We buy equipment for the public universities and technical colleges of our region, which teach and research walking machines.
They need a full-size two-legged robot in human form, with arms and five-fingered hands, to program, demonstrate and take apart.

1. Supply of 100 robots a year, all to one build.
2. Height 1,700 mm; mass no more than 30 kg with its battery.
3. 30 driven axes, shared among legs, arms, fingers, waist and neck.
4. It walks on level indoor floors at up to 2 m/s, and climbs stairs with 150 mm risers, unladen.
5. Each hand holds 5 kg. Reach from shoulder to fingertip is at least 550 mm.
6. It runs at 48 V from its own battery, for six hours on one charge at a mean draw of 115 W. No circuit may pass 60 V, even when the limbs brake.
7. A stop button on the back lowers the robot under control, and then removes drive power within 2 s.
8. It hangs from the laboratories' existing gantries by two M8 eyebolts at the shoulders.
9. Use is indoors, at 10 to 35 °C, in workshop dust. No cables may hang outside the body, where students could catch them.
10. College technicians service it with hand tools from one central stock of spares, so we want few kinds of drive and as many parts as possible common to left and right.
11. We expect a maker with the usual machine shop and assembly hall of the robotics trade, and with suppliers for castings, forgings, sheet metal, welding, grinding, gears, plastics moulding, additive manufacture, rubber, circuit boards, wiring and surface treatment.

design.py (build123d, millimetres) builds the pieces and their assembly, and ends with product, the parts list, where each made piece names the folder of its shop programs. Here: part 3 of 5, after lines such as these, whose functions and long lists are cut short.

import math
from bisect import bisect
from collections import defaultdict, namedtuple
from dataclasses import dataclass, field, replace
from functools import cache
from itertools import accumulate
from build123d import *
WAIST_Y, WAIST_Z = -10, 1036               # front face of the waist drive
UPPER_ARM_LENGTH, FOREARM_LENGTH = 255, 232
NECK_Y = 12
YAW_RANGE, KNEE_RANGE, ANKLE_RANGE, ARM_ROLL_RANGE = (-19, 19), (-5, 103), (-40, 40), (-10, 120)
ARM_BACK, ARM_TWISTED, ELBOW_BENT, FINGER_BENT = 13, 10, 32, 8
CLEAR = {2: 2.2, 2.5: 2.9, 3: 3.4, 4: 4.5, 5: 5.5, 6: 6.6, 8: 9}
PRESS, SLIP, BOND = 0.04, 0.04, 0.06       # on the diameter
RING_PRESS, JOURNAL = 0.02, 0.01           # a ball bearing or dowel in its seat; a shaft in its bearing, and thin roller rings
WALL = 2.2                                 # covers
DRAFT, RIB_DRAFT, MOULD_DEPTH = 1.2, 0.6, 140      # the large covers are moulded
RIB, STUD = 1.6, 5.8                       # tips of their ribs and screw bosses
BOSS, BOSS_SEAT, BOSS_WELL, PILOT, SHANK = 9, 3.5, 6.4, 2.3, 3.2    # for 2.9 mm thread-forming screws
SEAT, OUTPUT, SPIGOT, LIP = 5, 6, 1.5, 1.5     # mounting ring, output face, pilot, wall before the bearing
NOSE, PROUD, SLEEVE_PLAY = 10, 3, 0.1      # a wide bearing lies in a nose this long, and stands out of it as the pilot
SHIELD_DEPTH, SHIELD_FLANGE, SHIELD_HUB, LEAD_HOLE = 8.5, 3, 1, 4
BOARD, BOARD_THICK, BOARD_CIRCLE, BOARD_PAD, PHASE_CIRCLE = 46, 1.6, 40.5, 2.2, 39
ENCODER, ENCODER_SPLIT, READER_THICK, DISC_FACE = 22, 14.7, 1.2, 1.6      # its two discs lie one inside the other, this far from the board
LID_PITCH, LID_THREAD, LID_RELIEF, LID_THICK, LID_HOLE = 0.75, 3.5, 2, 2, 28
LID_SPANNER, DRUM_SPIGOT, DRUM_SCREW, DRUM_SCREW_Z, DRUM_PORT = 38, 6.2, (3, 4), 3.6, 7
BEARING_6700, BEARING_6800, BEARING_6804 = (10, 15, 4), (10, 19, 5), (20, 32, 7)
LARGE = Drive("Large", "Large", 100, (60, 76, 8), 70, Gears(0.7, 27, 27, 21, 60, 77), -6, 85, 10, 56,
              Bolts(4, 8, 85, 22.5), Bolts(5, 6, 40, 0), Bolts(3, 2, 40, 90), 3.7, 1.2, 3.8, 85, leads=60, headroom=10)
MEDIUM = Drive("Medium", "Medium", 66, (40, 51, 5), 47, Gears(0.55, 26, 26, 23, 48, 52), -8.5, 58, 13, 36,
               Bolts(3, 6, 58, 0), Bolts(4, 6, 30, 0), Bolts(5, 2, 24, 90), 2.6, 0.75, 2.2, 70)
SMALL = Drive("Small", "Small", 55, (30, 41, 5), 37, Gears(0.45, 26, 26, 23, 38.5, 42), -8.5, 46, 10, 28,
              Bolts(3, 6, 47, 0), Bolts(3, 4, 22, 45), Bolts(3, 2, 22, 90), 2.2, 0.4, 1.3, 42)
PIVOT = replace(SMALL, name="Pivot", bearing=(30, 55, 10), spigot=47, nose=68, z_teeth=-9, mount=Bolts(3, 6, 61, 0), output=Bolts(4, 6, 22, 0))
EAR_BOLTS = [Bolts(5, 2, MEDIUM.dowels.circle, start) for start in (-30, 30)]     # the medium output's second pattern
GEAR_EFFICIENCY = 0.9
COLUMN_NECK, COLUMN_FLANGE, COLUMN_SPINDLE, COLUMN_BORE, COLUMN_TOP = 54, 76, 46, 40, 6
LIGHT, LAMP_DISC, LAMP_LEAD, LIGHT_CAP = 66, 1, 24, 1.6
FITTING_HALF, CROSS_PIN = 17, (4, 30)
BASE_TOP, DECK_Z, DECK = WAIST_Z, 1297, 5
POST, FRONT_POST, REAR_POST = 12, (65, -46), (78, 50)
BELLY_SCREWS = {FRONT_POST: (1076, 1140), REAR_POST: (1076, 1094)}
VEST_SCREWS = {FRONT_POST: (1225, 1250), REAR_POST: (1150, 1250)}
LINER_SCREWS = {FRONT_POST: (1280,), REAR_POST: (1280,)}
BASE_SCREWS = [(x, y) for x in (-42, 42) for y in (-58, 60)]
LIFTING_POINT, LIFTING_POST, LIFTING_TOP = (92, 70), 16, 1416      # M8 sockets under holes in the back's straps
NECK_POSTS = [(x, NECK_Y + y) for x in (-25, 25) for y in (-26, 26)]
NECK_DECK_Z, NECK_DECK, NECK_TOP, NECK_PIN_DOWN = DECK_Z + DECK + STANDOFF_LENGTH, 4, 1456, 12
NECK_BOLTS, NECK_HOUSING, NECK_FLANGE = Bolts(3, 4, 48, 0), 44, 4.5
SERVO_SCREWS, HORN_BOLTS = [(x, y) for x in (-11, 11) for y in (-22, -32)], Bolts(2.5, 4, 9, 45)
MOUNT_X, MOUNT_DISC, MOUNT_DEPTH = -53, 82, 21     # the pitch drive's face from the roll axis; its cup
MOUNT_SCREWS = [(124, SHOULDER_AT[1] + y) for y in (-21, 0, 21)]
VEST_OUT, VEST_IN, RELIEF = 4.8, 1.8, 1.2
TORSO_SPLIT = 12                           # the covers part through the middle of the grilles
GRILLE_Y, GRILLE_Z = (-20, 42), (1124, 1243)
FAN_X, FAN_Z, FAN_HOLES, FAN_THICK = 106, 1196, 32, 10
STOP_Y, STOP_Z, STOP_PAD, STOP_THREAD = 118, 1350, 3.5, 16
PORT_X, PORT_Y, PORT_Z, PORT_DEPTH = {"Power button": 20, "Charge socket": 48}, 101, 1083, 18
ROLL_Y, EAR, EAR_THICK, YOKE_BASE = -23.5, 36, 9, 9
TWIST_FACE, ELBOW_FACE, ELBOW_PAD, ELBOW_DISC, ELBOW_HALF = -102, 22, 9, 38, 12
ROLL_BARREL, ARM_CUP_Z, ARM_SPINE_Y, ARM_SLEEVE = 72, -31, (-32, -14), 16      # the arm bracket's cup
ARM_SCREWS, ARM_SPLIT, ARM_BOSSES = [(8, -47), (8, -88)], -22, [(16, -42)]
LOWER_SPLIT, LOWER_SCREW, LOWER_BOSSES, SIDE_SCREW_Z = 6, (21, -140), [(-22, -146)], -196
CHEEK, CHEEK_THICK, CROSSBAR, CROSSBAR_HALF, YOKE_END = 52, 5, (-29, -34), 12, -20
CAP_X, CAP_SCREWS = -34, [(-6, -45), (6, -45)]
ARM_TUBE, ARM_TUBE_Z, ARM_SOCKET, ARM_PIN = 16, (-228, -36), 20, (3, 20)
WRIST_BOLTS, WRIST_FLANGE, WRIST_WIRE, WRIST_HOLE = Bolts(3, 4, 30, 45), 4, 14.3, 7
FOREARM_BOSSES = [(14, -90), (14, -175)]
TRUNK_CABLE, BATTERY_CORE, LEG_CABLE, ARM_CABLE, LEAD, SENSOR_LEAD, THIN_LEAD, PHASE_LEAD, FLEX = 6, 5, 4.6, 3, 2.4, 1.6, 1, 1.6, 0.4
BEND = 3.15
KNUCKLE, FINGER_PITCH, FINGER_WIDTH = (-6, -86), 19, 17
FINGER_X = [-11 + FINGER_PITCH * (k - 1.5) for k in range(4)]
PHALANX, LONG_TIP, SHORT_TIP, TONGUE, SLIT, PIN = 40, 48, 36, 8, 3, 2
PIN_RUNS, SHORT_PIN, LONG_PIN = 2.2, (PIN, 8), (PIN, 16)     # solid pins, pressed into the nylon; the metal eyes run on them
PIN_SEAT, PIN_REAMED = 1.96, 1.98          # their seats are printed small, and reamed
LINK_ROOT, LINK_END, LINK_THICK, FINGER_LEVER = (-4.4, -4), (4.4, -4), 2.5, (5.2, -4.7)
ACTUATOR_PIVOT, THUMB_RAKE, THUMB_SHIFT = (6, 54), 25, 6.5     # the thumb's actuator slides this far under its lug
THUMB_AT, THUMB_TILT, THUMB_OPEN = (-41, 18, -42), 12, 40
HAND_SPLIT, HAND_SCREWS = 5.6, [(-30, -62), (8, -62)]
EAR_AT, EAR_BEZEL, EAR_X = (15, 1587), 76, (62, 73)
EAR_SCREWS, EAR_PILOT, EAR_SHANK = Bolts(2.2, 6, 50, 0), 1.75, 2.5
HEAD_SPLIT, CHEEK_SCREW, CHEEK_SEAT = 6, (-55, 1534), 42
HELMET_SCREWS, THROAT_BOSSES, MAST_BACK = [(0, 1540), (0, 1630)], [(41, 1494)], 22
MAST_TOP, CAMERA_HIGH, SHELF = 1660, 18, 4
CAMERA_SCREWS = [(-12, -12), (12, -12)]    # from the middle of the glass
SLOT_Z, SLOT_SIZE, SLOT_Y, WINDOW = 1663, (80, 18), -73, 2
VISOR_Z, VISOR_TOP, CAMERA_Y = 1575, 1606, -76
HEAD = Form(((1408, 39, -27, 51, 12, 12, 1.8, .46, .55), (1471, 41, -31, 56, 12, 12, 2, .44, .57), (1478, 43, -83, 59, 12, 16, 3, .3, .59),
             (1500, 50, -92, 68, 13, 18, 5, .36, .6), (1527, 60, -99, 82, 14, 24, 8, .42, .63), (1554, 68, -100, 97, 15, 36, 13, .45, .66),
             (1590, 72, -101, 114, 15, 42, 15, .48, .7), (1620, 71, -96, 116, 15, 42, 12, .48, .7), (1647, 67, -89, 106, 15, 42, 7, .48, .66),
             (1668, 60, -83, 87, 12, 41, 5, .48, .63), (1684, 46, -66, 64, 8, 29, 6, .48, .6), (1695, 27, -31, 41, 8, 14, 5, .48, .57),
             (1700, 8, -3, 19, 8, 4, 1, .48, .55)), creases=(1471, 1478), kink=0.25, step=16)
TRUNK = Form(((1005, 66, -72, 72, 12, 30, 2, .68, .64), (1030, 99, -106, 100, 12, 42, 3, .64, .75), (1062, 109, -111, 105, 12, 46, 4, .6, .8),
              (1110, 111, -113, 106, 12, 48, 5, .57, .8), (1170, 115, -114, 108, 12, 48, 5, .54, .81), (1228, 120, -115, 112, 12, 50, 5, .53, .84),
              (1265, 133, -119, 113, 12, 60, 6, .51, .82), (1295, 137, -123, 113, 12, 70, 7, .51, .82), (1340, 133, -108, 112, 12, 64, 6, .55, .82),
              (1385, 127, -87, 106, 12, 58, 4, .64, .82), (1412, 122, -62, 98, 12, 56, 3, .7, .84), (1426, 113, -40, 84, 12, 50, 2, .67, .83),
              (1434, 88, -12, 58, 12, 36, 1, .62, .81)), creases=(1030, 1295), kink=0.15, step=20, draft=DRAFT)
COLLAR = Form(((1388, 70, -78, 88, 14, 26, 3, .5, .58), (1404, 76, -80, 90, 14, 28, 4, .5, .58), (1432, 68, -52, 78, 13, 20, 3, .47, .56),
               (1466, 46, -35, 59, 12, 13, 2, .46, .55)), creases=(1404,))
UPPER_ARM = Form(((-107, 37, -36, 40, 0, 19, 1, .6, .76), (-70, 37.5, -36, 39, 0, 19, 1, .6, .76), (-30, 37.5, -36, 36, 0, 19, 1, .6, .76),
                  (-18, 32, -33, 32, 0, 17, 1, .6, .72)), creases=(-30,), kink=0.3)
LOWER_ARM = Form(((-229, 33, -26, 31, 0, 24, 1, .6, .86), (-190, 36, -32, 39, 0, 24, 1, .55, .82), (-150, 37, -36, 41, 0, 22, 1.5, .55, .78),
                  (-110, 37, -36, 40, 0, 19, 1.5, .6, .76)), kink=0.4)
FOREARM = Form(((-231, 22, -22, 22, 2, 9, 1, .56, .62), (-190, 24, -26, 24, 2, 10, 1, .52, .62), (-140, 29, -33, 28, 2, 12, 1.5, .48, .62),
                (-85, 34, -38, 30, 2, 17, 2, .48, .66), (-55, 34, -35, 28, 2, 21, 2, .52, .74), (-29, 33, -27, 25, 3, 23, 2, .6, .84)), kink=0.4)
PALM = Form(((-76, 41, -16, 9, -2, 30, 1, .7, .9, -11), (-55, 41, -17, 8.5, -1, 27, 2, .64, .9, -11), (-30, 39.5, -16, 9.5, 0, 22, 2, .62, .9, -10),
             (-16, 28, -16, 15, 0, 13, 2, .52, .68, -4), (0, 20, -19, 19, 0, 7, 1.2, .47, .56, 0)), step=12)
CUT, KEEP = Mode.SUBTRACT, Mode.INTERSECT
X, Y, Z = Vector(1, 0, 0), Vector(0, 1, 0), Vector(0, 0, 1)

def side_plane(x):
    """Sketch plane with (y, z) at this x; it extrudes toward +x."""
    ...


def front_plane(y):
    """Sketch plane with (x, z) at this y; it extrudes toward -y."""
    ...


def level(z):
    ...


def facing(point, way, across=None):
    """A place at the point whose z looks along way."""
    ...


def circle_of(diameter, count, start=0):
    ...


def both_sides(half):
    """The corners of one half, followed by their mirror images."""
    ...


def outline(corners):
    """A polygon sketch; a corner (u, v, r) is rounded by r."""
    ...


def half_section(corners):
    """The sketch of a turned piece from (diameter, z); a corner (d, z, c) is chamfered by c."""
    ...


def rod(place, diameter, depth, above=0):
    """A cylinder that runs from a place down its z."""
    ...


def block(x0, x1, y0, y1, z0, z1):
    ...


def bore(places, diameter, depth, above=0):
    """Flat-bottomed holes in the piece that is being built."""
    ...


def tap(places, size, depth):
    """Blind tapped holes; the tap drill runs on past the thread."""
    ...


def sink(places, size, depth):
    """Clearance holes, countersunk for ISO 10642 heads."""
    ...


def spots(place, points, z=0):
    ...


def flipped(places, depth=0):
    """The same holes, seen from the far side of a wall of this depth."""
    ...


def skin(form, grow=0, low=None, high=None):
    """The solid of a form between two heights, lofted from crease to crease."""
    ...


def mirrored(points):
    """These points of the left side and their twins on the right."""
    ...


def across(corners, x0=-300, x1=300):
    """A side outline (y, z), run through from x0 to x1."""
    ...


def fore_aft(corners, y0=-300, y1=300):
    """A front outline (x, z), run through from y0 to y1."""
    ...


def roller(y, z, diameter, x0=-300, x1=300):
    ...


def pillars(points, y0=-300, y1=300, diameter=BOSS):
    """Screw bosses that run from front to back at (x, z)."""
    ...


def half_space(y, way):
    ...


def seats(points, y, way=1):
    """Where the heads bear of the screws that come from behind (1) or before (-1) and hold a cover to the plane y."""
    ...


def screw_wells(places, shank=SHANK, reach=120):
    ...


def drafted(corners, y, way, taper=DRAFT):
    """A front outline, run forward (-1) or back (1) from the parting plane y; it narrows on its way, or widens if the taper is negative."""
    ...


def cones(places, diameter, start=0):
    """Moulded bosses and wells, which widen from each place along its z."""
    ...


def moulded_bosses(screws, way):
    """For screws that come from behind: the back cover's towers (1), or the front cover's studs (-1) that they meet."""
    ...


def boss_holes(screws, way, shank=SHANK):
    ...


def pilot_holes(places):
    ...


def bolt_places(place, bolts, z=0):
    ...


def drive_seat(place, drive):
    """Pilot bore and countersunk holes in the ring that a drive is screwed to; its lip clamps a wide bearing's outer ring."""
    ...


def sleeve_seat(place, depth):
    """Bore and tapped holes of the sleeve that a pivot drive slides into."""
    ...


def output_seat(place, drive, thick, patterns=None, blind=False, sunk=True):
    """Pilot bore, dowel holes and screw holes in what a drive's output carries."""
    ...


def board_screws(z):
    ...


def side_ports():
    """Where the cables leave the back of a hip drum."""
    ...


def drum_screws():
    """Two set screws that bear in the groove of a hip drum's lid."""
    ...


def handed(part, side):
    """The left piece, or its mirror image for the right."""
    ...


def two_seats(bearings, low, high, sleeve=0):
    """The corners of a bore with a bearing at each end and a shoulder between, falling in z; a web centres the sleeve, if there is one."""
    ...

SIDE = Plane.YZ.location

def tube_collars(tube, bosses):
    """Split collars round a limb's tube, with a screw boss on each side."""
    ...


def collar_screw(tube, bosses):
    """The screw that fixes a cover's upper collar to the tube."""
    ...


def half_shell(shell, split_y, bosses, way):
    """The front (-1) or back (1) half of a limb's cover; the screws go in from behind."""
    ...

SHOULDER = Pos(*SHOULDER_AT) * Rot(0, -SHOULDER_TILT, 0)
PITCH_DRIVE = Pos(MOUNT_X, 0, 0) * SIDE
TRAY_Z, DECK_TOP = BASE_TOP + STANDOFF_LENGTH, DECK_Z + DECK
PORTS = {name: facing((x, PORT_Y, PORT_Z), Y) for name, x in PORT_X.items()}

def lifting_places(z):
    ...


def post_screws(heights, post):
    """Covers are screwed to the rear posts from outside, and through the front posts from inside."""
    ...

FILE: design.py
def make_shoulder_mount():
    """The cup of a shoulder's pitch drive, in that drive's frame; its foot is cut to the shoulder's tilt."""
    here, foot = (SHOULDER * PITCH_DRIVE).inverse(), 12
    with BuildPart() as mount:
        with BuildSketch(level(-MOUNT_DEPTH)) as plan:
            Circle(MOUNT_DISC / 2)
            Rectangle(56, 60, align=(Align.CENTER, Align.MAX))
            fillet([v for v in plan.vertices() if -40 < v.Y < -10], 10)
        extrude(amount=foot)
        with BuildSketch(level(foot - MOUNT_DEPTH)):
            Circle(MOUNT_DISC / 2 - 0.5)
        extrude(amount=SEAT + MOUNT_DEPTH - foot)
        add(here * block(0, 300, -100, 100, DECK_TOP - 50, DECK_TOP), mode=CUT)
        bore([Pos()], MEDIUM.diameter + 4, MOUNT_DEPTH)
        drive_seat(Pos(), MEDIUM)
        tap(flipped(spots(here, MOUNT_SCREWS, DECK_TOP)), 5, 8)
    return mount.part


def make_neck_plate():
    """The origin is on the neck's axis."""
    with BuildPart() as plate:
        with BuildSketch():
            with Locations((0, -3)):
                RectangleRounded(64, 72, 6)
            Circle(12.5, mode=CUT)
        extrude(amount=NECK_DECK)
        bore(spots(Pos(0, -NECK_Y), NECK_POSTS, NECK_DECK), CLEAR[3], NECK_DECK)
        bore(bolt_places(Pos(), NECK_BOLTS, NECK_DECK), NECK_BOLTS.size, NECK_DECK)
        sink(spots(Pos(), SERVO_SCREWS, NECK_DECK), 3, NECK_DECK)
    return plate.part


def make_neck_servo():
    with BuildPart() as case:
        with BuildSketch():
            with Locations((0, -12)):
                RectangleRounded(28.5, 46.5, 3)
        extrude(amount=-34)
        bore([Pos()], 8.06, 6)
        tap(spots(Pos(), SERVO_SCREWS), 3, 6)
    return case.part


def make_servo_horn():
    with BuildPart() as horn:
        revolve(half_section([(0, -5.9), (8, -5.9), (8, 0.1), (20.5, 0.1), (20.5, NECK_DECK), (0, NECK_DECK)]), Axis.Z)
        bore(bolt_places(Pos(), HORN_BOLTS, NECK_DECK), HORN_BOLTS.size, 3.6)
    return horn.part


def make_neck_housing():
    with BuildPart() as housing:
        revolve(half_section([(56, 0, 0.5), (56, NECK_FLANGE, 0.5), (37, NECK_FLANGE), (37, NECK_HOUSING, 0.5), *two_seats(2 * [BEARING_6804], 0, NECK_HOUSING)]), Axis.Z)
        bore(bolt_places(Pos(), NECK_BOLTS, NECK_FLANGE), CLEAR[NECK_BOLTS.size], NECK_FLANGE)
    return housing.part


def make_neck_shaft():
    top, journal = NECK_TOP - NECK_DECK_Z - NECK_DECK, BEARING_6804[0] + JOURNAL
    with BuildPart() as shaft:
        revolve(half_section([(0, 0), (journal, 0, 0.5), (journal, NECK_HOUSING), (23, NECK_HOUSING), (23, NECK_HOUSING + 4, 0.5),
                              (journal, NECK_HOUSING + 4), (journal, top, 0.5), (15, top), (15, 5), (0, 5)]), Axis.Z)
        bore(bolt_places(Pos(), HORN_BOLTS, 5), CLEAR[HORN_BOLTS.size], 5)
        add(roller(0, top - NECK_PIN_DOWN, CROSS_PIN[0]), mode=CUT)
    return shaft.part


def fan_screws(z):
    return spots(Pos(), circle_of(FAN_HOLES * math.sqrt(2), 4, 45), z)


def make_fan():
    with BuildPart() as fan:
        with BuildSketch():
            RectangleRounded(40, 40, 3)
            Circle(19, mode=CUT)
            Circle(10)
            with PolarLocations(14.5, 7):
                Rectangle(12, 1, rotation=25)
        extrude(amount=FAN_THICK)
        bore(fan_screws(FAN_THICK), SHANK, FAN_THICK)
    return fan.part


def make_stop_button():
    """A mushroom button for a 16 mm hole; z = 0 is the panel's face."""
    with BuildPart() as button:
        revolve(half_section([(0, -26), (STOP_THREAD, -26), (STOP_THREAD, 0), (21, 0), (21, 3), (12, 3), (12, 7), (29, 7), (29, 14, 3), (0, 14)]), Axis.Z)
    return button.part


def make_port(well):
    """A flush power button, or a charging socket with its well, for a 16 mm hole; z = 0 is the panel's face."""
    with BuildPart() as port:
        revolve(half_section([(0, -PORT_DEPTH), (STOP_THREAD, -PORT_DEPTH), (STOP_THREAD, 0), (19, 0), (19, 2, 0.8), (12, 2), (12, 2 - well), (0, 2 - well)]), Axis.Z)
    return port.part


# ---------------------------------------------------------------- torso covers

def post_bosses(heights):
    studs = cones(flipped(post_screws(heights, FRONT_POST), POST), STUD)
    return studs + moulded_bosses(post_screws(heights, REAR_POST), 1)


def post_wells(heights):
    return cones(post_screws(heights, REAR_POST), BOSS_WELL)


def post_holes(heights, way):
    if way > 0:
        boss_holes(post_screws(heights, REAR_POST), way, CLEAR[3])
    else:
        bore(post_screws(heights, FRONT_POST), PILOT, POST + 9)


def waistline(lift):
    """All that lies below the belly's lower edge, which rises over the hips."""
    return across([(-200, 1030 + lift), (-80, 1032 + lift, 25), (-48, 1062 + lift, 25), (200, 1066 + lift), (200, 900), (-200, 900)])


def rib_arch(grow, way, taper):
    """All that lies below the chest's lower edge: an arch in front, level at the sides and the back."""
    hem = 1104 + grow
    arch = [(50 + 0.6 * grow, 1218.5 + grow, 32 + grow), (103 + 0.7 * grow, hem, 14)] * (way < 0)
    return drafted(both_sides([*arch, (200, hem), (200, 990)]), TORSO_SPLIT, way, taper)


@cache
def solid_belly(way):
    """Before it is hollowed; the front has a raised middle panel."""
    with BuildPart() as half:
        add(skin(TRUNK, high=1240))
        if way < 0:
            add(skin(TRUNK, 0.9, 1031, 1235) & drafted(both_sides([(52.5, 1020), (52.5, 1062), (78.5, 1163), (32, 1240)]), TORSO_SPLIT, way))
        else:
            add([waistline(0), *post_wells(BELLY_SCREWS)], mode=CUT)
        add(rib_arch(9, way, DRAFT), mode=KEEP)
        add(half_space(TORSO_SPLIT, -way), mode=CUT)
    return half.part


def make_torso_base():
    """The dark bowl under the belly, with a band along its rim and an air inlet on each side."""
    inlet = [(-34, 1013, 4), (-16, 1044, 8), (42, 1044, 8), (30, 1013, 4)]
    with BuildPart() as room:
        add(skin(TRUNK, -WALL, TRUNK.rows[0][0] + WALL, 1242))
        bore(spots(Pos(), BASE_SCREWS, BASE_TOP - SEAT), BOSS, 40)
    with BuildPart() as bowl:
        add(skin(TRUNK, high=1240))
        add(skin(TRUNK, 1, 1012, 1080) - waistline(-12))
        add(room.part, mode=CUT)
        add(waistline(-1), mode=KEEP)
        add([across(inlet, 66, 200), across(inlet, -200, -66)], mode=CUT)
        bore([Pos(0, WAIST_Y, 1020)], COLUMN_NECK + 3, 30)
        bore(spots(Pos(), mirrored([REAR_POST]), BASE_TOP - SEAT), 10, 30)
        bore(spots(Pos(), BASE_SCREWS, BASE_TOP - SEAT), PILOT, 10)
    return bowl.part


def make_belly(way):
    with BuildPart() as room:
        add(skin(TRUNK, -WALL, TRUNK.rows[0][0] + WALL, 1242))
        add([*post_bosses(BELLY_SCREWS), *(rod(p, 26, STOP_PAD, 10) for p in PORTS.values() if way > 0)], mode=CUT)
    with BuildPart() as half:
        add(solid_belly(way))
        add([room.part, *[waistline(0)] * (way < 0)], mode=CUT)
        post_holes(BELLY_SCREWS, way)
        if way > 0:
            bore(PORTS.values(), 21, 0, 10)
            bore(PORTS.values(), STOP_THREAD + 0.4, STOP_PAD)
    return half.part


def stop_place():
    return facing((0, STOP_Y, STOP_Z), Y)


@cache
def upper_trunk():
    """The dark yoke that shows at collar and armholes."""
    low, top = 1266, TRUNK.rows[-1][0]
    (x, y), (z,) = FRONT_POST, LINER_SCREWS[FRONT_POST]
    arms = [block(*sorted((s * (x - 4), s * 150)), y - POST / 2 - 10, y - POST / 2, z - 3.5, z + 3.5) for s in (1, -1)]
    with BuildPart() as room:
        add(skin(TRUNK, -WALL, low - 2, top - WALL))
        add([*arms, *moulded_bosses(post_screws(LINER_SCREWS, REAR_POST), 1)], mode=CUT)
    with BuildPart() as shell:
        add(skin(TRUNK, 0, low))
        add(skin(COLLAR))
        add(room.part, mode=CUT)
        add(skin(COLLAR, -3, 1408, 1460), mode=CUT)
        add(half_space(-88, -1), mode=CUT)     # open behind the chest
        bore([Pos(0, NECK_Y, 1480)], 88, 70)
        add(across([(-60, 1419), (24, 1463), (90, 1463), (90, 1490), (-60, 1490)], -62, 62), mode=CUT)
        cup = rod(SHOULDER * PITCH_DRIVE, MOUNT_DISC + 2, 30, 20)
        add([cup, cup.mirror(Plane.YZ), rod(stop_place(), 30, 30, 10), *post_wells(LINER_SCREWS)], mode=CUT)
        bore(lifting_places(LIFTING_TOP), LIFTING_POST + 1, 5, 30)
    return shell.part


def make_collar(way):
    with BuildPart() as half:
        add(upper_trunk())
        add(half_space(TORSO_SPLIT, -way), mode=CUT)
        post_holes(LINER_SCREWS, way)
    return half.part


def grille_outline(grow):
    (front, back), (low, high) = GRILLE_Y, GRILLE_Z
    return [(front - grow, low - grow, 20 + grow), (back + grow, low - grow, 20 + grow), (back + grow, high + grow, 10 + grow),
            (front - grow, high + grow, 10 + grow)]


def on_both_flanks(corners, x0, x1=200):
    return [across(corners, x0, x1), across(corners, -x1, -x0)]

def roof(grow, way):
    """Drafts the flat top of the shoulder straps."""
    return drafted(both_sides([(200, 1000), (200, TRUNK.rows[-1][0] + grow - 0.1)]), TORSO_SPLIT, way, RIB_DRAFT)


def solid_vest(way):
    """The chest (-1) or the back (1), before it is hollowed."""
    low, top = 1100, TRUNK.rows[-1][0]
    neckline = both_sides([(66, 1392, 20) if way > 0 else (43, 1386, 10), (77, 1428), (77, 1460)])
    scoop = [(92, 1193), (132, 1255), (200, 1258), (200, 1216)]
    strap = [(65, 1382), (86.5, 1411), (102, 1407), (102, 1404), (88, 1407.5), (66, 1381.5)]
    reliefs = [drafted([(s * x, z) for x, z in edge], TORSO_SPLIT, way, -RIB_DRAFT) for edge in (scoop, strap) for s in (1, -1) if way < 0]
    with BuildPart() as raised:
        add(skin(TRUNK, VEST_OUT, low, top + VEST_OUT))
        add([rib_arch(9, way, -DRAFT), *reliefs], mode=CUT)
    with BuildPart() as half:
        add(skin(TRUNK, VEST_OUT - RELIEF, low - 2, top + VEST_OUT - RELIEF))
        add(raised.part)
        add(rod(stop_place(), 28, 6))
        add([rib_arch(0, way, -DRAFT), drafted(neckline, TORSO_SPLIT, way, -DRAFT), *post_wells(VEST_SCREWS)], mode=CUT)
        add(roof(VEST_OUT, way), mode=KEEP)
        add(half_space(TORSO_SPLIT, -way), mode=CUT)
    return half.part


FAN_PLACE = facing((FAN_X, sum(GRILLE_Y) / 2, FAN_Z), -X, Y)


def make_vest(way):
    armhole = [(-22, 1450), (-50, 1385, 80), (-56, 1325, 60), (-30, 1277, 40), (TORSO_SPLIT, 1275), (62, 1276, 40), (80, 1345, 60), (70, 1450)]
    with BuildPart() as room:
        add(skin(TRUNK, VEST_IN, 1096, TRUNK.rows[-1][0] + VEST_IN))
        add(post_bosses(VEST_SCREWS), mode=CUT)
        add(roof(VEST_IN, way), mode=KEEP)
    with BuildPart() as half:
        add(solid_vest(way))
        add(room.part, mode=CUT)
        add([*on_both_flanks(armhole, 106), *on_both_flanks(grille_outline(0), 100)], mode=CUT)
        add([rod(stop_place(), STOP_THREAD + 0.2, 30), rod(stop_place() * Pos(0, 0, -STOP_PAD), 22, 4)], mode=CUT)
        post_holes(VEST_SCREWS, way)
    return half.part


def make_back():
    with BuildPart() as half:
        add(make_vest(1))
        bore(lifting_places(LIFTING_TOP), LIFTING_POST + 1, 0, 30)
    return half.part


def make_grille(side):
    """Fills the window between chest and back: upright slats over the fan that it carries, and a finger dip below them."""
    middle, (low, high) = sum(GRILLE_Y) / 2, GRILLE_Z
    with BuildPart() as grille:
        add(across(grille_outline(-0.1), FAN_X, 140))
        add(skin(TRUNK, VEST_OUT - RELIEF, low - 10, high + 10), mode=KEEP)
        add(across(grille_outline(-2), FAN_X, 150) - skin(TRUNK, 1.2, low - 10, high + 10), mode=CUT)
        with BuildSketch(side_plane(FAN_X + 3.5)):
            with Locations((middle, high - 48)):
                with GridLocations(5.5, 0, 9, 1):
                    SlotOverall(78, 3, rotation=90)
            with Locations((middle, low + 17)):
                SlotOverall(44, 21)
        extrude(amount=40, mode=CUT)
        add([rod(FAN_PLACE * p, 6.6, 8) for p in fan_screws(0)])
        bore([FAN_PLACE], 37, 4.5)
        bore([FAN_PLACE * p for p in fan_screws(0)], PILOT, 7)
    return handed(grille.part, side)


# ---------------------------------------------------------------- head

CROWN = HEAD.rows[-1][0]
CAMERAS = {"Depth camera": facing((0, SLOT_Y, SLOT_Z), -Y, X), "Vision bar": facing((0, CAMERA_Y, VISOR_Z), -Y, X)}
MICROPHONES = Pos(0, MAST_BACK - 7, MAST_TOP)


def face_side(gap=0):
    """All that belongs to the face shell: it runs from the chin past the ears over the crown."""
    edge = [(-130, 1480), (-76, 1481), (-42, 1502), (-39, 1535), (-18, 1558), (42, 1618), (130, 1716), (-130, 1716)]
    return across([(y + gap, z - gap) for y, z in edge])


def cheek_screw_places():
    return [facing((s * (CHEEK_SEAT + BOSS_SEAT), *CHEEK_SCREW), s * X) for s in (1, -1)]


def make_face_shell():
    visor = both_sides([(9, 1557, 5), (24, 1539, 4), (56, 1563, 10), (62, 1602, 3), (0, 1594)])
    forehead = both_sides([(31, 1617, 9), (45, 1656, 20), (45, 1676, 9)])
    cheeks = [[(s * 20, 1470), (s * 22, 1516, 50), (s * 52, 1546, 50), (s * 90, 1560), (s * 90, 1470)] for s in (1, -1)]
    temple = [(-72, 1607), (-56, 1650, 40), (-4, 1678, 50), (60, 1660), (40, 1600), (-40, 1607)]
    with BuildPart() as raised:
        add(skin(HEAD, 1.2, 1479.5, CROWN))
        add([*(fore_aft(c, y1=-10) for c in (forehead, *cheeks)), *on_both_flanks(temple, 48)], mode=CUT)
    with BuildPart() as room:
        add(skin(HEAD, -WALL, 1478.5, CROWN - 3))
        add([block(-70, 70, -120, -76, VISOR_TOP, VISOR_TOP + WALL), *(rod(p, BOSS, BOSS_SEAT, 30) for p in cheek_screw_places())], mode=CUT)
    with BuildPart() as face:
        add(skin(HEAD, -0.4, 1479, CROWN - 1.2))
        add(raised.part)
        add(room.part, mode=CUT)
        add(face_side(), mode=KEEP)
        add([fore_aft(visor, y1=-30), fore_aft(both_sides([(19, 1470), (14, 1488, 3)]), y1=-60), roller(*EAR_AT, EAR_BEZEL + 0.6)], mode=CUT)
        with BuildSketch(front_plane(-60)):
            with Locations((0, SLOT_Z)):
                SlotOverall(*SLOT_SIZE)
        extrude(amount=40, mode=CUT)
        screw_wells(cheek_screw_places())
    return face.part


@cache
def helmet():
    jaw = [(17, 1552), (1, 1526), (-16, 1503, 40), (-42, 1483), (-90, 1483), (-90, 1580), (17, 1580)]
    with BuildPart() as room:
        add(skin(HEAD, -WALL, HEAD.rows[0][0] - 2, CROWN - WALL))
        add([*pillars(HELMET_SCREWS, MAST_BACK), *pillars(mirrored(THROAT_BOSSES), HEAD_SPLIT - 12)], mode=CUT)
    with BuildPart() as shell:
        add(skin(HEAD))
        add(skin(HEAD, 0.8, 1480, 1590) & across(jaw))
        add(room.part, mode=CUT)
        add([face_side(0.3), roller(*EAR_AT, EAR_BEZEL + 0.6)], mode=CUT)
        screw_wells(seats(HELMET_SCREWS, MAST_BACK))
    return shell.part


def make_helmet_back():
    return half_shell(helmet(), HEAD_SPLIT, THROAT_BOSSES, 1)


def make_throat():
    return half_shell(helmet(), HEAD_SPLIT, THROAT_BOSSES, -1)


def make_visor():
    with BuildPart() as visor:
        add(skin(HEAD, -WALL - 0.5, 1530, VISOR_TOP))
        add(skin(HEAD, -WALL - 2.2, 1528, VISOR_TOP + 2), mode=CUT)
        add(fore_aft(both_sides([(26, 1534), (70, 1566), (70, 1620)]), y1=-30), mode=KEEP)
    return visor.part


def make_forehead_window():
    with BuildPart() as window:
        with BuildSketch():
            SlotOverall(SLOT_SIZE[0] - 1, SLOT_SIZE[1] - 1)
        extrude(amount=WINDOW)
    return window.part


def camera_screws(below=0):
    return [facing((x, -CAMERA_HIGH / 2 - below, z), -Y) for x, z in CAMERA_SCREWS]


def make_camera(width, lenses):
    """A camera bar; z = 0 is its glass."""
    with BuildPart() as bar:
        with BuildSketch():
            RectangleRounded(width, CAMERA_HIGH, 6)
        extrude(amount=-22)
        bore(spots(Pos(), [((k - (lenses - 1) / 2) * (width - 10) / lenses, 0) for k in range(lenses)]), 9, 1)
        tap(camera_screws(), 3, 5)
    return bar.part


def make_head_carrier():
    """The mast that carries cameras, microphones, ears and shells."""
    shelves = ((VISOR_Z - CAMERA_HIGH / 2, -70), (SLOT_Z - CAMERA_HIGH / 2, -68))
    with BuildPart() as carrier:
        add(rod(Pos(0, NECK_Y, NECK_TOP + 6), 30, 36))
        add(block(-12, 12, MAST_BACK - 14, MAST_BACK, NECK_TOP, MAST_TOP))
        add([block(-20, 20, front, MAST_BACK - 10, top - SHELF, top) for top, front in shelves])
        add([across([(front + 6, top - 2), (10, top - 2), (10, top - 40), (front + 6, top - 36)], -2, 2) for top, front in shelves])
        add([roller(*EAR_AT, 14, -EAR_X[0], EAR_X[0]), roller(*CHEEK_SCREW, BOSS, -CHEEK_SEAT, CHEEK_SEAT)])
        bore([Pos(0, NECK_Y, NECK_TOP)], BEARING_6804[0] + 0.2, 40)
        add(roller(NECK_Y, NECK_TOP - NECK_PIN_DOWN, CROSS_PIN[0] - PRESS), mode=CUT)
        pilot_holes([*seats(HELMET_SCREWS, MAST_BACK), *cheek_screw_places(), *ear_screws()])
        bore([place * p for place in CAMERAS.values() for p in camera_screws(SHELF)], CLEAR[3], SHELF)
        bore([MICROPHONES], PILOT, 10)
    return carrier.part


def ear_screws():
    return [facing((s * (EAR_X[0] + BOSS_SEAT), *EAR_AT), s * X) for s in (1, -1)]


def make_ear_bezel():
    high, rib = EAR_X[1] - EAR_X[0], (EAR_SCREWS.circle - 6, EAR_SCREWS.circle + 6)
    with BuildPart() as bezel:
        revolve(half_section([(SHANK, 0), (16, 0), (16, high - WALL), (rib[0] - 4, high - WALL), (rib[0], 2), (rib[1], 2), (rib[1], high - WALL),
                              (EAR_BEZEL - 8, high - WALL), (EAR_BEZEL - 5, 0), (EAR_BEZEL, 0),
                              (EAR_BEZEL, high, 2.5), (BOSS_WELL, high), (BOSS_WELL, BOSS_SEAT), (SHANK, BOSS_SEAT)]), Axis.Z)
        bore([Pos(0, -LAMP_LEAD, high)], 5, high)
        bore(bolt_places(Pos(), EAR_SCREWS, high), EAR_PILOT, high)
    return bezel.part


# ---------------------------------------------------------------- arm

ARM_ROLL_DRIVE = facing((0, ROLL_Y, 0), -Y, X)
EAR_FRAME = facing((0, ROLL_Y, 0), -Y, Z)
TWIST_DRIVE = Pos(0, 0, TWIST_FACE) * Rot(180, 0, 0)
ELBOW_DRIVE = Pos(0, -UPPER_ARM_LENGTH, ELBOW_FACE)


def make_shoulder_yoke():
    """Joins the pitch output to the roll output, and lies in the latter's frame."""
    pitch, reach = EAR_FRAME.inverse() * PITCH_DRIVE * Rot(0, 0, 90), -MOUNT_X - OUTPUT
    with BuildPart() as yoke:
        with BuildSketch(level(OUTPUT)):
            Circle(EAR / 2)
            Rectangle(EAR, reach, align=(Align.CENTER, Align.MIN))
        extrude(amount=EAR_THICK)
        with BuildSketch(front_plane(reach)) as plan:
            with Locations((0, ROLL_Y)):
                Circle(21)
                Rectangle(EAR, OUTPUT - ROLL_Y, align=(Align.CENTER, Align.MIN))
            fillet([v for v in plan.vertices() if ROLL_Y + 5 < v.Y < 0], 8)
        extrude(amount=YOKE_BASE)
        output_seat(Pos(), MEDIUM, EAR_THICK, EAR_BOLTS, blind=True)
        output_seat(pitch, MEDIUM, YOKE_BASE)
        add(block(-2.5, 2.5, reach - YOKE_BASE, reach, ROLL_Y - 30, ROLL_Y), mode=CUT)     # cable way
    return yoke.part


def arm_screws():
    return seats([(-x, z) for x, z in ARM_SCREWS], ARM_SPINE_Y[0] + 1.5, -1)


def make_arm_bracket():
    """A cup for the roll drive above and a sleeve for the twist drive below, joined by a spine that is curved round the latter."""
    (front, back), face, bottom, roof = ARM_SPINE_Y, ROLL_Y - SEAT, TWIST_FACE + NOSE, TWIST_FACE - PIVOT.z_end + LID_THICK + 1.5
    with BuildPart() as bracket:
        with BuildSketch(level(bottom)):
            Circle(PIVOT.nose / 2)
        extrude(amount=-bottom)
        extrude(Plane.YZ * outline([(front, bottom), (40, bottom), (40, bottom + ARM_SLEEVE), (back, bottom + ARM_SLEEVE), (back, 0), (face, 0),
                                    (face, -36.5), (front, -36.5)]), amount=40, both=True, mode=KEEP)
        with BuildSketch(front_plane(back)) as cup:
            Circle(ROLL_BARREL / 2)
            Rectangle(2 * math.sqrt((PIVOT.nose / 2) ** 2 - back ** 2), -ARM_CUP_Z, align=(Align.CENTER, Align.MAX))
            fillet([v for v in cup.vertices() if -25 < v.Y < -10], 8)
        extrude(amount=back - face)
        bore([ARM_ROLL_DRIVE], MEDIUM.diameter + 0.4, back - ROLL_Y)
        drive_seat(ARM_ROLL_DRIVE, MEDIUM)
        sleeve_seat(TWIST_DRIVE, roof - bottom)
        add(pillars(mirrored(ARM_BOSSES), diameter=BOSS + 1), mode=CUT)
        bore(seats(mirrored(ARM_SCREWS), front, -1), 3, back - front + BOSS_SEAT)
    return bracket.part


def bracket_screws(way):
    return seats([LOWER_SCREW], way * ELBOW_HALF, way)


def side_screw():
    return facing((ELBOW_FACE + SEAT + BOSS_SEAT, 0, SIDE_SCREW_Z), X)


def make_elbow_bracket():
    """From the twist output down to the ring of the elbow drive; it lies in the arm's side plane."""
    here, top, outer = SIDE.inverse(), TWIST_FACE - OUTPUT, ELBOW_FACE + SEAT
    with BuildPart() as bracket:
        with BuildSketch(level(15)) as plan:
            with Locations((0, -UPPER_ARM_LENGTH)):
                Circle(SMALL.diameter / 2)
                Rectangle(2 * ELBOW_HALF, UPPER_ARM_LENGTH + top, align=(Align.CENTER, Align.MIN))
            with Locations((0, top)):
                Rectangle(ELBOW_DISC, ELBOW_PAD, align=(Align.CENTER, Align.MAX))
            fillet([v for v in plan.vertices() if 10 < v.Y + UPPER_ARM_LENGTH < 40], 3.5)
            fillet([v for v in plan.vertices() if v.Y > top - 2 * ELBOW_PAD and abs(v.X) < ELBOW_HALF + 1], 6.5)
        extrude(amount=outer - 15)
        add(block(-40, 40, -300, 33 - UPPER_ARM_LENGTH, 0, ELBOW_FACE), mode=CUT)
        with BuildSketch(front_plane(top)):
            Circle(ELBOW_DISC / 2)
            Rectangle(ELBOW_DISC, outer, align=(Align.CENTER, Align.MIN))
        extrude(amount=ELBOW_PAD)
        output_seat(here * TWIST_DRIVE * Rot(0, 0, 90), PIVOT, ELBOW_PAD, sunk=False)
        drive_seat(ELBOW_DRIVE, SMALL)
        tap([here * p * Pos(0, 0, -BOSS_SEAT) for p in (*bracket_screws(1), *bracket_screws(-1), side_screw())], 3, 7.5)
    return bracket.part


@cache
def shoulder_shell():
    """The left upper arm's top cover, with the barrel over the roll drive."""
    under = ARM_CUP_Z - 0.5
    with BuildPart() as room:
        add(skin(UPPER_ARM, -2, -109, -20))
        add([*pillars(mirrored(ARM_BOSSES)), *pillars([(-x, z) for x, z in ARM_SCREWS], y1=ARM_SPINE_Y[0])], mode=CUT)
    with BuildPart() as shell:
        add(skin(UPPER_ARM))
        revolve(Rot(-90, 0, 0) * Rot(0, 0, 90) * half_section([(0, ARM_SPINE_Y[1]), (ROLL_BARREL, ARM_SPINE_Y[1]), (ROLL_BARREL, 33.5, 2), (0, 33.5)]), Axis.Y)
        add(room.part, mode=CUT)
        add([*pillars([(0, 0)], -60, 31.2, MEDIUM.diameter + 1.6), *pillars([(0, 0)], 0, 60, 16), rod(Pos(0, 0, -30), PIVOT.nose + 1, 80) - half_space(ARM_SPINE_Y[0], -1) - pillars(mirrored(ARM_BOSSES)),
             rod(TWIST_DRIVE, PIVOT.nose + 1, NOSE, NOSE), *pillars([(0, 0)], ROLL_Y - SEAT - 0.4, ARM_SPINE_Y[1] + 0.4, ROLL_BARREL + 0.8),
             block(-32, 32, -60, ARM_SPINE_Y[1] + 0.4, under, 0),
             fore_aft(both_sides([(12, -37, 12), (27, under), (60, under), (60, 40)]), y1=-27.9)], mode=CUT)
        add(block(-3, 3, 29.2, 42, -48, 0), mode=CUT)      # cable way
        add(Rot(0, ARM_ROLL_RANGE[0], 0) * roller(0, 0, 44, -60, MOUNT_X + OUTPUT + YOKE_BASE + 0.8), mode=CUT)     # room for the yoke
        add([block(31, 40, -9, 9, z, z + 2) for z in range(-96, -54, 7)], mode=CUT)
    return shell.part


def shoulder_front():
    """All that belongs to the front cover; beside the twist drive it reaches further back, so that both covers draw off the sleeve."""
    return across([(-60, -120), (-10, -120), (-10, -66), (ARM_SPLIT, -50), (ARM_SPLIT, 60), (-60, 60)])


def make_shoulder_front(side):
    with BuildPart() as half:
        add(shoulder_shell())
        add(shoulder_front(), mode=KEEP)
        pilot_holes(seats(mirrored(ARM_BOSSES), ARM_SPLIT))
        screw_wells(arm_screws(), CLEAR[3])
    return handed(half.part, side)


def make_shoulder_back(side):
    with BuildPart() as half:
        add(shoulder_shell())
        add(shoulder_front(), mode=CUT)
        screw_wells(seats(mirrored(ARM_BOSSES), ARM_SPLIT))
    return handed(half.part, side)


def elbow_crook(z, way):
    """The wedge that an arm cover gives up, above (1) or below (-1) an elbow at z, so that the elbow can fold."""
    return [(-3, z), (-3 - 46, z + way * 110), (-90, z + way * 110), (-90, z)]


def shifted(corners, du):
    return [(u + du, v) for u, v in corners]


@cache
def arm_shell():
    """The left upper arm's lower cover."""
    crook = elbow_crook(-UPPER_ARM_LENGTH + 5, 1)
    with BuildPart() as room:
        add(skin(LOWER_ARM, -2, -231, -108))
        add([across(shifted(crook, WALL)), *pillars(LOWER_BOSSES), *pillars([LOWER_SCREW], ELBOW_HALF), *pillars([LOWER_SCREW], y1=-ELBOW_HALF),
             rod(side_screw(), BOSS, BOSS_SEAT, 20)], mode=CUT)
    with BuildPart() as shell:
        add(skin(LOWER_ARM))
        add(room.part, mode=CUT)
        add([across(crook), roller(0, -UPPER_ARM_LENGTH, SMALL.diameter + 4), block(-40, 40, -40, 0, -240, -222)], mode=CUT)
        screw_wells([*bracket_screws(1), *bracket_screws(-1), side_screw()], CLEAR[3])
    return shell.part


def make_arm_cover(side, way):
    with BuildPart() as half:
        add(arm_shell())
        add(half_space(LOWER_SPLIT, -way), mode=CUT)
        (screw_wells if way < 0 else pilot_holes)(seats(LOWER_BOSSES, LOWER_SPLIT, -1))
    return handed(half.part, side)


def make_elbow_yoke():
    """The outer cheek on the elbow's output, and the crossbar with the forearm's socket."""
    face, (top, step), mouth = ELBOW_FACE + OUTPUT, CROSSBAR, ARM_TUBE_Z[1] - ARM_SOCKET
    with BuildPart() as yoke:
        with BuildSketch(level(face)) as plan:
            Circle(CHEEK / 2)
            Rectangle(2 * CROSSBAR_HALF, -step, align=(Align.CENTER, Align.MAX))
            fillet([v for v in plan.vertices() if top < v.Y < -10], 6.5)
        extrude(amount=CHEEK_THICK)
        add([block(-CROSSBAR_HALF, CROSSBAR_HALF, step - 6, top, 0, face + 1), block(-CROSSBAR_HALF, CROSSBAR_HALF, mouth, top, YOKE_END, 12)])
        output_seat(Pos(0, 0, ELBOW_FACE), SMALL, CHEEK_THICK, blind=True)
        bore(bolt_places(Pos(), SMALL.dowels, face + CHEEK_THICK), SMALL.dowels.size, CHEEK_THICK)
        bore([facing((0, mouth, 0), -Y)], ARM_TUBE + 0.1, ARM_SOCKET)
        bore([Pos(0, mouth + ARM_SOCKET / 2, 12)], ARM_PIN[0], 40)
        tap(flipped(spots(Pos(), CAP_SCREWS, YOKE_END)), 3, 7)
    return yoke.part


def make_elbow_cap():
    """The inner cheek, which hides the cables."""
    top, step = CROSSBAR
    with BuildPart() as cap:
        with BuildSketch(level(CAP_X)):
            Circle(CHEEK / 2)
            Rectangle(2 * CROSSBAR_HALF, -step, align=(Align.CENTER, Align.MAX))
        extrude(amount=2)
        add([block(4, CROSSBAR_HALF, step, top, CAP_X, YOKE_END), block(-CROSSBAR_HALF, -4, step, top, CAP_X, YOKE_END),
             block(-CROSSBAR_HALF, CROSSBAR_HALF, -50, top, YOKE_END - 4, YOKE_END)])
        bore(spots(Pos(), CAP_SCREWS, YOKE_END), CLEAR[3], 4)
    return cap.part


def make_wrist_flange():
    """z = 0 is the face that the hand is screwed to."""
    top = WRIST_FLANGE + ARM_SOCKET
    with BuildPart() as flange:
        revolve(half_section([(10, 0), (37.5, 0, 0.5), (37.5, WRIST_FLANGE, 0.5), (21, WRIST_FLANGE), (21, top, 0.5),
                              (ARM_TUBE + 0.1, top, 0.5), (ARM_TUBE + 0.1, WRIST_FLANGE), (10, WRIST_FLANGE)]), Axis.Z)
        bore(bolt_places(Pos(), WRIST_BOLTS, WRIST_FLANGE), SHANK, WRIST_FLANGE)
        bore([Pos(0, -WRIST_WIRE, WRIST_FLANGE)], WRIST_HOLE, WRIST_FLANGE)
        add(roller(0, top - ARM_SOCKET / 2, ARM_PIN[0]), mode=CUT)
    return flange.part


@cache
def forearm_shell():
    crook = elbow_crook(-5, -1)
    with BuildPart() as room:
        add(skin(FOREARM, -2, -233, CROSSBAR[1] + 1))
        add([across(shifted(crook, WALL)), *tube_collars(ARM_TUBE, FOREARM_BOSSES)], mode=CUT)
        add(rod(Pos(0, 0, -60), ARM_TUBE, 150))
    with BuildPart() as shell:
        add(skin(FOREARM, high=CROSSBAR[1] - 0.5))
        add(room.part, mode=CUT)
        add(across(crook), mode=CUT)
        screw_wells(collar_screw(ARM_TUBE, FOREARM_BOSSES))
    return shell.part


def make_forearm_front():
    return half_shell(forearm_shell(), 0, FOREARM_BOSSES, -1)


def make_forearm_back():
    return half_shell(forearm_shell(), 0, FOREARM_BOSSES, 1)


# ---------------------------------------------------------------- hand
# A digit's frame has its origin on the knuckle and x along that pin; the digit points to -z and curls toward +y.

FINGERS = [Pos(x, *KNUCKLE) for x in FINGER_X]
THUMB = Pos(*THUMB_AT) * Rot(THUMB_TILT, 0, 0) * Rot(0, 0, -90) * Rot(-THUMB_OPEN, 0, 0)
RAKED_THUMB = THUMB * Rot(-THUMB_RAKE, 0, 0)
LINK_LENGTH = math.dist(LINK_ROOT, (LINK_END[0], LINK_END[1] - PHALANX))


def turned(point, angle):
    turn = Vector(*point).rotate(Axis.Z, angle)
    return turn.X, turn.Y


def tip_angle(bend):
    """The angle to which the link draws the outer segment when the inner one is bent so far."""
    joint, low, high = Vector(turned((0, -PHALANX), bend)), bend, bend + 100
    for _ in range(40):
        middle = (low + high) / 2
        too_long = (joint + Vector(turned(LINK_END, middle)) - Vector(LINK_ROOT)).length > LINK_LENGTH
        low, high = (middle, high) if too_long else (low, middle)
    return low


def tongue(lobe, root):
    """The slit lug that a segment's cheeks turn on, with a lobe for the link's pin."""
    with BuildPart() as lug:
        with BuildSketch(Plane.YZ):
            Circle(4.4)
            with Locations(lobe):
                Circle(3)
            add(outline(root))
            with Locations((0, 0), lobe):
                Circle(PIN_SEAT / 2, mode=CUT)
        extrude(amount=TONGUE / 2, both=True)
        add(block(-SLIT / 2, SLIT / 2, -12, 12, -8.6, 10.2), mode=CUT)
    return lug.part


def knuckle_tongue():
    return tongue(LINK_ROOT, [(-7.2, -4), (-7.2, 13), (3.2, 13), (3.2, 0)])


def make_phalanx(rake):
    """The inner segment; its actuator lies rake degrees off the digit's line."""
    root, tip, slot = 9.5, 7.5, TONGUE / 2 + 0.25
    with BuildPart() as bone:
        with BuildSketch(Plane.YZ):
            lean = math.degrees(math.asin((root - tip) / PHALANX))
            with BuildLine():
                upper, lower = CenterArc((0, 0), root, -lean, 180 + 2 * lean), CenterArc((0, -PHALANX), tip, 180 + lean, 180 - 2 * lean)
                Line(upper @ 1, lower @ 0)
                Line(lower @ 1, upper @ 0)
            make_face()
        extrude(amount=FINGER_WIDTH / 2, both=True)
        fillet(bone.edges().filter_by(Plane.YZ), 3)
        add([block(-slot, slot, -12, 12, -10.5, 12), block(-slot, slot, -12, 12, -60, 10 - PHALANX),
             block(-SLIT / 2, SLIT / 2, -6, 6, -PHALANX, 0)], mode=CUT)
        add([roller(0, 0, PIN_RUNS), roller(0, -PHALANX, PIN_SEAT), roller(*turned(FINGER_LEVER, -rake), PIN_SEAT),
             roller(*turned(LINK_ROOT, -FINGER_BENT), PIN + 0.4)], mode=CUT)
    return bone.part


def make_fingertip(length):
    """The two outer segments in one, set at a slight curl."""
    crease, curl = -0.55 * length, 0.13 * length
    with BuildPart() as tip:
        flank = [(-7.5, -8.6), (-7.2, crease, 30), (curl - 5.5, -length - 1, 5.2), (curl + 6, -length + 1.5, 5.2), (6.5, crease, 30), (7, -8.6)]
        extrude(Plane.YZ * outline(flank), amount=FINGER_WIDTH / 2 - 0.6, both=True)
        fillet([e for e in tip.edges().filter_by(Plane.YZ) if e.center().Z < -9], 4.5)
        add(block(-10, 10, -12, -5.8, crease - 0.5, crease + 0.5), mode=CUT)
        add(tongue(LINK_END, [(-4.3, 0), (-6.8, -10), (6.6, -10), (6.6, -4)]))
        add(roller(0, 0, PIN_RUNS), mode=CUT)
    return tip.part


def make_finger_link():
    with BuildPart() as link:
        with BuildSketch():
            Rectangle(3, LINK_LENGTH, align=(Align.CENTER, Align.MAX))
            with Locations((0, 0), (0, -LINK_LENGTH)):
                Circle(2.5)
                Circle((PIN + 0.1) / 2, mode=CUT)
        extrude(amount=LINK_THICK)
    return link.part


def make_finger_actuator():
    """The case of a leadscrew servo, with its rear eye at the origin."""
    with BuildPart() as case:
        with BuildSketch(level(3)):
            RectangleRounded(10, 10, 1.5)
        extrude(amount=-39)
        bore(flipped([Pos(0, 0, -36)]), 2.66, 19)
        add(roller(0, 0, PIN + 0.06), mode=CUT)
    return case.part


def make_hand_controller():
    with BuildPart() as potted:
        with BuildSketch(Plane.XZ):
            RectangleRounded(34, 9, 1)
        extrude(amount=-11)
    return potted.part


def make_actuator_rod():
    with BuildPart() as stem:
        add([rod(Pos(0, 0, 30), 2.6, 28.4), roller(0, 0, 4.8, -1.35, 1.35)])
        add(roller(0, 0, PIN + 0.06), mode=CUT)
    return stem.part


def actuator_room(place, x1=5.2, y1=13, low=15):
    """The pocket for an actuator, and the way for its rod."""
    return [place * block(-5.2, x1, -0.6, y1, low, 58.5), place * block(-1.6, 1.6 if x1 < 6 else x1, 3.3, y1, 6, 16)]


def thumb_lug(play=0):
    """The second cheek for the pin of the thumb's actuator, across the corner of its pocket."""
    return RAKED_THUMB * block(5.2 - play, 8.5 + play, 2 - 3 * play, 13.5, ACTUATOR_PIVOT[1] - 3 - play, 59 + play)


@cache
def hand_body():
    """The left hand without its digits."""
    with BuildPart() as thenar:
        extrude(side_plane(-8.5) * outline([(-9.5, 10.3, 4.5), (9, 10.3), (21, 13, 6), (40, 48, 9), (22, 60, 9), (-9.5, 36, 20)]), amount=27)
        fillet(thenar.faces().sort_by(Axis.X)[0].edges() + thenar.faces().sort_by(Axis.X)[-1].edges(), 4)
    with BuildPart() as flutes:
        add([fore_aft([(x - 2, -80), (x + 2, -80), (0.5 * x + 0.4, -20), (0.5 * x - 0.4, -20)], y1=-8) for x in (f + FINGER_PITCH / 2 for f in FINGER_X[:3])])
        add(block(-40, 40, -40, 40, -12, -11))
        add(skin(PALM, -0.7, -82, 2), mode=CUT)
    with BuildPart() as hand:
        add(skin(PALM))
        add(flutes.part, mode=CUT)
        add(THUMB * thenar.part)
        add([room for place in FINGERS for room in actuator_room(place, y1=12.4)], mode=CUT)
        add([block(-24, 12, -7, HAND_SPLIT + 1, -30, -13), block(-41, 19, -5, HAND_SPLIT, -30, -26.5)], mode=CUT)
        bore([Pos(-WRIST_WIRE, 0)], WRIST_HOLE, 15)
        bore(bolt_places(Pos(), WRIST_BOLTS), PILOT, 10)
    return hand.part


def make_hand_back(side):
    with BuildPart() as back:
        add(hand_body())
        add(half_space(HAND_SPLIT, 1), mode=CUT)
        add([place * knuckle_tongue() for place in FINGERS])
        add([FINGERS[0] * roller(*ACTUATOR_PIVOT, PIN_SEAT), thumb_lug(0.4)], mode=CUT)
        bore(hand_screws(), PILOT, 11)
    return handed(back.part, side)


def hand_screws():
    return seats(HAND_SCREWS, HAND_SPLIT - 2)


def make_palm(side):
    with BuildPart() as palm:
        add(hand_body())
        add(half_space(HAND_SPLIT, -1), mode=CUT)
        add([*actuator_room(RAKED_THUMB, 24, low=17.5 - THUMB_SHIFT), RAKED_THUMB * block(-1.6, 24, 3.1, 8.6, -6.7 - THUMB_SHIFT, 7)], mode=CUT)
        add([THUMB * knuckle_tongue(), thumb_lug()])
        add(RAKED_THUMB * roller(*ACTUATOR_PIVOT, PIN_SEAT, -20, 10), mode=CUT)
        screw_wells(hand_screws())
    return handed(palm.part, side)


# ---------------------------------------------------------------- assembly

PLACES, BODIES = defaultdict(list), defaultdict(list, pelvis=[])
JOINS, JOINTS, COUPLES, LOOPS, DRIVES, TOOLS, CABLES = [], [], [], [], [], [], []
SIDES = {1: "left", -1: "right"}


@dataclass
class Bench:
    """A group of assembly steps. Places are given in a frame of the left side, and mirrored on the right."""
    name: str
    body: str
    frame: Location = field(default_factory=Location)
    side: int = 1
    steps: list = field(default_factory=list)

    def on(self, frame, body=None, side=None):
        """The same group, seen from another frame or body."""
        return replace(self, frame=frame, body=body or self.body, side=side or self.side)

    def aside(self, name, frame=None, body=None):
        """A new group, built apart."""
        return Bench(name, body or self.body, self.frame if frame is None else frame, self.side)

    def point(self, point=(0, 0, 0)):
        x, y, z = (self.frame * Pos(*point)).position
        return [round(self.side * x, 4), round(y, 4), round(z, 4)]

    def way(self, way):
        x, y, z = ((self.frame * Pos(*way)).position - self.frame.position).normalized()
        return [round(self.side * x, 7), round(y, 7), round(z, 7)]

    def axis(self, way):
        """An axis about which both sides turn alike."""
        return [self.side * v for v in self.way(way)]

    def via(self, *points):
        """Corners of a cable's run on this body."""
        return [(self.body, Vector(self.point(p))) for p in points]

    def lay(self, piece, place=Location()):
        """One more copy of a piece; gives its name."""
        own = self.on(self.frame * place)
        x, y, z = own.frame.position
        PLACES[piece].append(Plane((self.side * x, y, z), x_dir=own.axis(X), z_dir=own.way(Z)).location)
        BODIES[self.body].append(name := f"{piece}-{len(PLACES[piece])}")
        return name

    def step(self, names, way, travel):
        """way: where the copies come from, or a list of straight moves from their place outward."""
        if not any("put" in s for s in self.steps):
            self.steps.append({"put": names})
        elif isinstance(way, list):
            self.steps.append({"put": names, "path": [[Vector(move).length * v for v in self.way(move)] for move in way]})
        else:
            self.steps.append({"put": names, "from": self.way(way), "travel": travel})

    def put(self, piece, place=Location(), way=Z, travel=60, **joins):
        name = self.lay(piece, place)
        self.step([name], way, travel)
        JOINS.extend([name, other, how] for how, other in joins.items())
        return name

    def fit(self, group, way=Z, travel=70):
        self.steps.append({"group": group.name, "steps": group.steps})
        self.step(["@" + group.name], way, travel)

    def screw(self, kind, size, length, places, approach=None):
        """approach: a further move, from before the holes outward."""
        ways = defaultdict(list)
        for place in places:
            ways[tuple(round(v, 6) for v in Plane(place).z_dir)].append(self.lay(f"{kind} screw {'' if kind == 'Tapping' else 'M'}{size}x{length}", place))
        for way, names in ways.items():
            self.step(names, [tuple(Vector(way) * (length + 4)), approach] if approach else way, length + 2)

    def pin(self, sizes, head, into, kind="Dowel", sunk=2):
        """A pin, pressed in until its end is at this place."""
        return self.put("{} {}x{}".format(kind, *sizes), head * Pos(0, 0, -sizes[1]), Plane(head).z_dir, sizes[1] + sunk, press=into)

    def spring_pin(self, sizes, head, into):
        """A coiled pin, which springs out to 0.3 over its size."""
        return self.pin(sizes, head, into, "Spring pin")

    def bushes(self, hole, length, mouths, into):
        """Lines the holes that cables pass."""
        names = [self.lay(f"Cable bush {hole}x{length}", p * Pos(0, 0, -length)) for p in mouths]
        self.step(names, Plane(mouths[0]).z_dir, length + 4)
        JOINS.extend([name, into, "glue"] for name in names)

    def bearing(self, kind, place, way, seat, inner_body, travel=20):
        """Presses a bearing into its seat; gives the inner ring."""
        outer, inner = self.lay(f"{kind} outer ring", place), self.on(self.frame, inner_body).lay(f"{kind} inner ring", place)
        self.step([outer, inner], way, travel)
        JOINS.append([outer, seat, "press"])
        return inner

    def hinge(self, name, on, moves, axis, span=None, at=(0, 0, 0), **more):
        JOINTS.append({"name": name, "type": "hinge", "on": on, "moves": moves, "at": self.point(at), "axis": self.axis(axis),
                       **({"range": list(span)} if span else {}), **more})


def rounded(diameter, *corners):
    """Body, point and direction along a run from corner to corner, with each corner rounded to the cable's bending radius."""
    ways = [(b - a).normalized() for (_, a), (_, b) in zip(corners, corners[1:])]
    through = [(*corners[0], ways[0])]
    for (body, corner), before, after in zip(corners[1:], ways, ways[1:]):
        reach = BEND * diameter * math.tan(math.radians(before.get_angle(after)) / 2)
        through += [(body, corner - before * reach, before), (body, corner + after * reach, after)]
    return [*through, (*corners[-1], ways[-1])]


def lay_cable(diameter, through, finish="black rubber"):
    CABLES.append({"d": diameter, "finish": finish, "through": [[body, list(point), list(way)] for body, point, way in through]})


def cable(diameter, *corners, finish="black rubber"):
    lay_cable(diameter, rounded(diameter, *corners), finish)

def add_output(case, d, hub, rotor_body):
    """Puts the output gear with its bearings, the ring gear and the planets into a housing; gives housing, output gear and the ring for the sun's nose."""
    housing = case.put(f"{d.name} drive housing")
    front = hub.on(case.frame, case.body)
    gear = hub.put(f"{d.name} output gear")
    nose = hub.bearing("Bearing 6700", Pos(0, 0, d.z_teeth), -Z, gear, rotor_body, 50)
    JOINS.append([gear, front.bearing(f"{d.name} output bearing", Pos(0, 0, d.z_bearing), Z, housing, hub.body), "press"])
    if d.nose:
        hub.put(f"{d.name} clamp ring", Pos(0, 0, PROUD), Z, 12)
    else:
        hub.put(f"{d.name} snap ring", Pos(0, 0, -LIP), Z, 12, snap=gear)
    case.fit(front, Z if d.nose else -Z)
    ring, planets = case.lay(f"{d.name} ring gear"), case.lay(f"{d.size} planet carrier", Pos(0, 0, d.z_teeth))
    case.step([ring, planets], -Z, 60)
    JOINS.append([ring, housing, "press"])
    return housing, gear, nose


def add_driver(case, d):
    """The board with the encoder's reader, on its gap pad; the phase leads are soldered into it."""
    case.put("Gap pad", Pos(0, 0, d.z_board), -Z, 15)
    card = case.aside(case.name + " board", case.frame * Pos(0, 0, d.z_board))
    card.put("Encoder reader", travel=10, solder=card.put("Driver board", Rot(180, 0, 0)))
    case.fit(card, -Z, 15)
    top = d.z_board - BOARD_THICK
    case.screw("Cap", 2, 5, board_screws(top))
    arch = [(x / 2, 0, top - BEND * PHASE_LEAD - 0.3) for x in (d.leads, PHASE_CIRCLE) if d.leads > BOARD]
    for angle in (30, 150, 270):
        cable(PHASE_LEAD, *case.on(case.frame * Rot(0, 0, angle)).via((d.leads / 2, 0, d.z_shield + 0.5), *arch, (PHASE_CIRCLE / 2, 0, top if arch else d.z_board)),
              finish="red rubber")


def close_drum(bench, place):
    """A hip drum's lid goes on when its cables are screwed down."""
    drum = bench.on(bench.frame * place)
    drum.put("Large drive lid", Pos(0, 0, LARGE.z_end), -Z, 10)
    drum.screw("Set", *DRUM_SCREW, drum_screws())


def build_drive(bench, drive, place, joint, output_body, way, output=None, sense=1, travel=70):
    """Builds a drive aside and screws it to its ring or sleeve; gives stator and rotor. output: the place of the flange, if it is turned."""
    d, size, rotor_body = drive, drive.size, joint + " rotor"
    case = bench.aside(joint + " drive", bench.frame * place)
    hub = case.aside(joint + " output", bench.frame * (place if output is None else output), output_body)
    housing, gear, nose = add_output(case, d, hub, rotor_body)
    stator = case.put(f"{size} stator", Pos(0, 0, d.z_stack), -Z, glue=housing)

    spindle = case.aside(rotor_body, case.frame * Pos(0, 0, d.z_stack), rotor_body)
    shaft = spindle.put(f"{size} rotor shaft")
    rotor = spindle.put(f"{size} rotor", Pos(0, 0, -d.stack), glue=shaft)
    sun = spindle.put(f"{size} sun gear", press=shaft)
    turning, rear = case.on(case.frame, rotor_body), Pos(0, 0, d.z_shield + SHIELD_HUB - BEARING_6800[2])
    outer, inner = case.lay("Bearing 6800 outer ring", rear), turning.lay("Bearing 6800 inner ring", rear)
    spindle.step([outer, inner], -Z, 12)
    case.fit(spindle, -Z)

    back = case.aside(joint + " shield")
    shield = back.put(f"{size} end shield", Pos(0, 0, d.z_shield))
    back.bushes(LEAD_HOLE, SHIELD_FLANGE if d is LARGE else 6, spots(Pos(), circle_of(d.leads, 3, 30), d.z_shield), shield)
    case.fit(back, -Z, 25)
    JOINS.extend([[inner, shaft, "press"], [nose, sun, "glue"], [shield, housing, "press"], [outer, shield, "glue"]])
    discs = Pos(0, 0, d.z_board + DISC_FACE)
    turning.put("Encoder rotor disc", discs, -Z, 15, glue=shaft)
    case.on(case.frame, output_body).put("Encoder output disc", discs, -Z, 15, glue=gear)
    add_driver(case, d)
    if d is LARGE:
        for port in side_ports():
            case.bushes(DRUM_PORT, 4, [port], housing)
    else:
        case.put(f"{size} drive lid", Pos(0, 0, d.z_end), -Z, 10)

    bench.fit(case, way, travel)
    if d is PIVOT:
        bench.put("Bearing cap", place, way, 15)
    bench.screw("Countersunk", d.mount.size, 25 if d is PIVOT else 12, bolt_places(place, d.mount, SEAT))
    case.hinge(rotor_body, bench.body, rotor_body, Z)
    COUPLES.append({"follows": rotor_body, "drive": joint, "ratio": sense * d.gears.ratio, "between": [sun, gear], "unit": True})
    return [stator, rotor]


def rate(joint, motor, drive, speed, stage=1, **more):
    rated, peak = (int(stage * min(torque * drive.gears.ratio * GEAR_EFFICIENCY, drive.limit)) for torque in (drive.rated, drive.peak))
    DRIVES.append({"joint": joint, "by": motor, "rated": rated, "peak": peak, "speed": speed, "brake": False, **more})


def arm_clear(s):
    """The hand hangs beside the hip: the arm moves out before the leg swings right out or the fist closes."""
    return {f"{s} shoulder roll": 20}


def add_light(bench, place, kind, base, screws=None):
    """A ring of lamps under its diffuser and cap, which is screwed or bonded on."""
    out = Plane(place).z_dir
    lamps = bench.put("Lamp disc", place, out, 10, **({} if screws else {"glue": base}))
    bench.put("Light ring", place * Pos(0, 0, LAMP_DISC), out, 10, glue=lamps)
    bench.put(f"{kind} cap", place * Pos(0, 0, LAMP_DISC), out, 10, **({} if screws else {"glue": lamps}))
    if screws:
        bench.screw("Tapping", screws.size, 9.5, bolt_places(place, screws, LAMP_DISC + LIGHT_CAP))
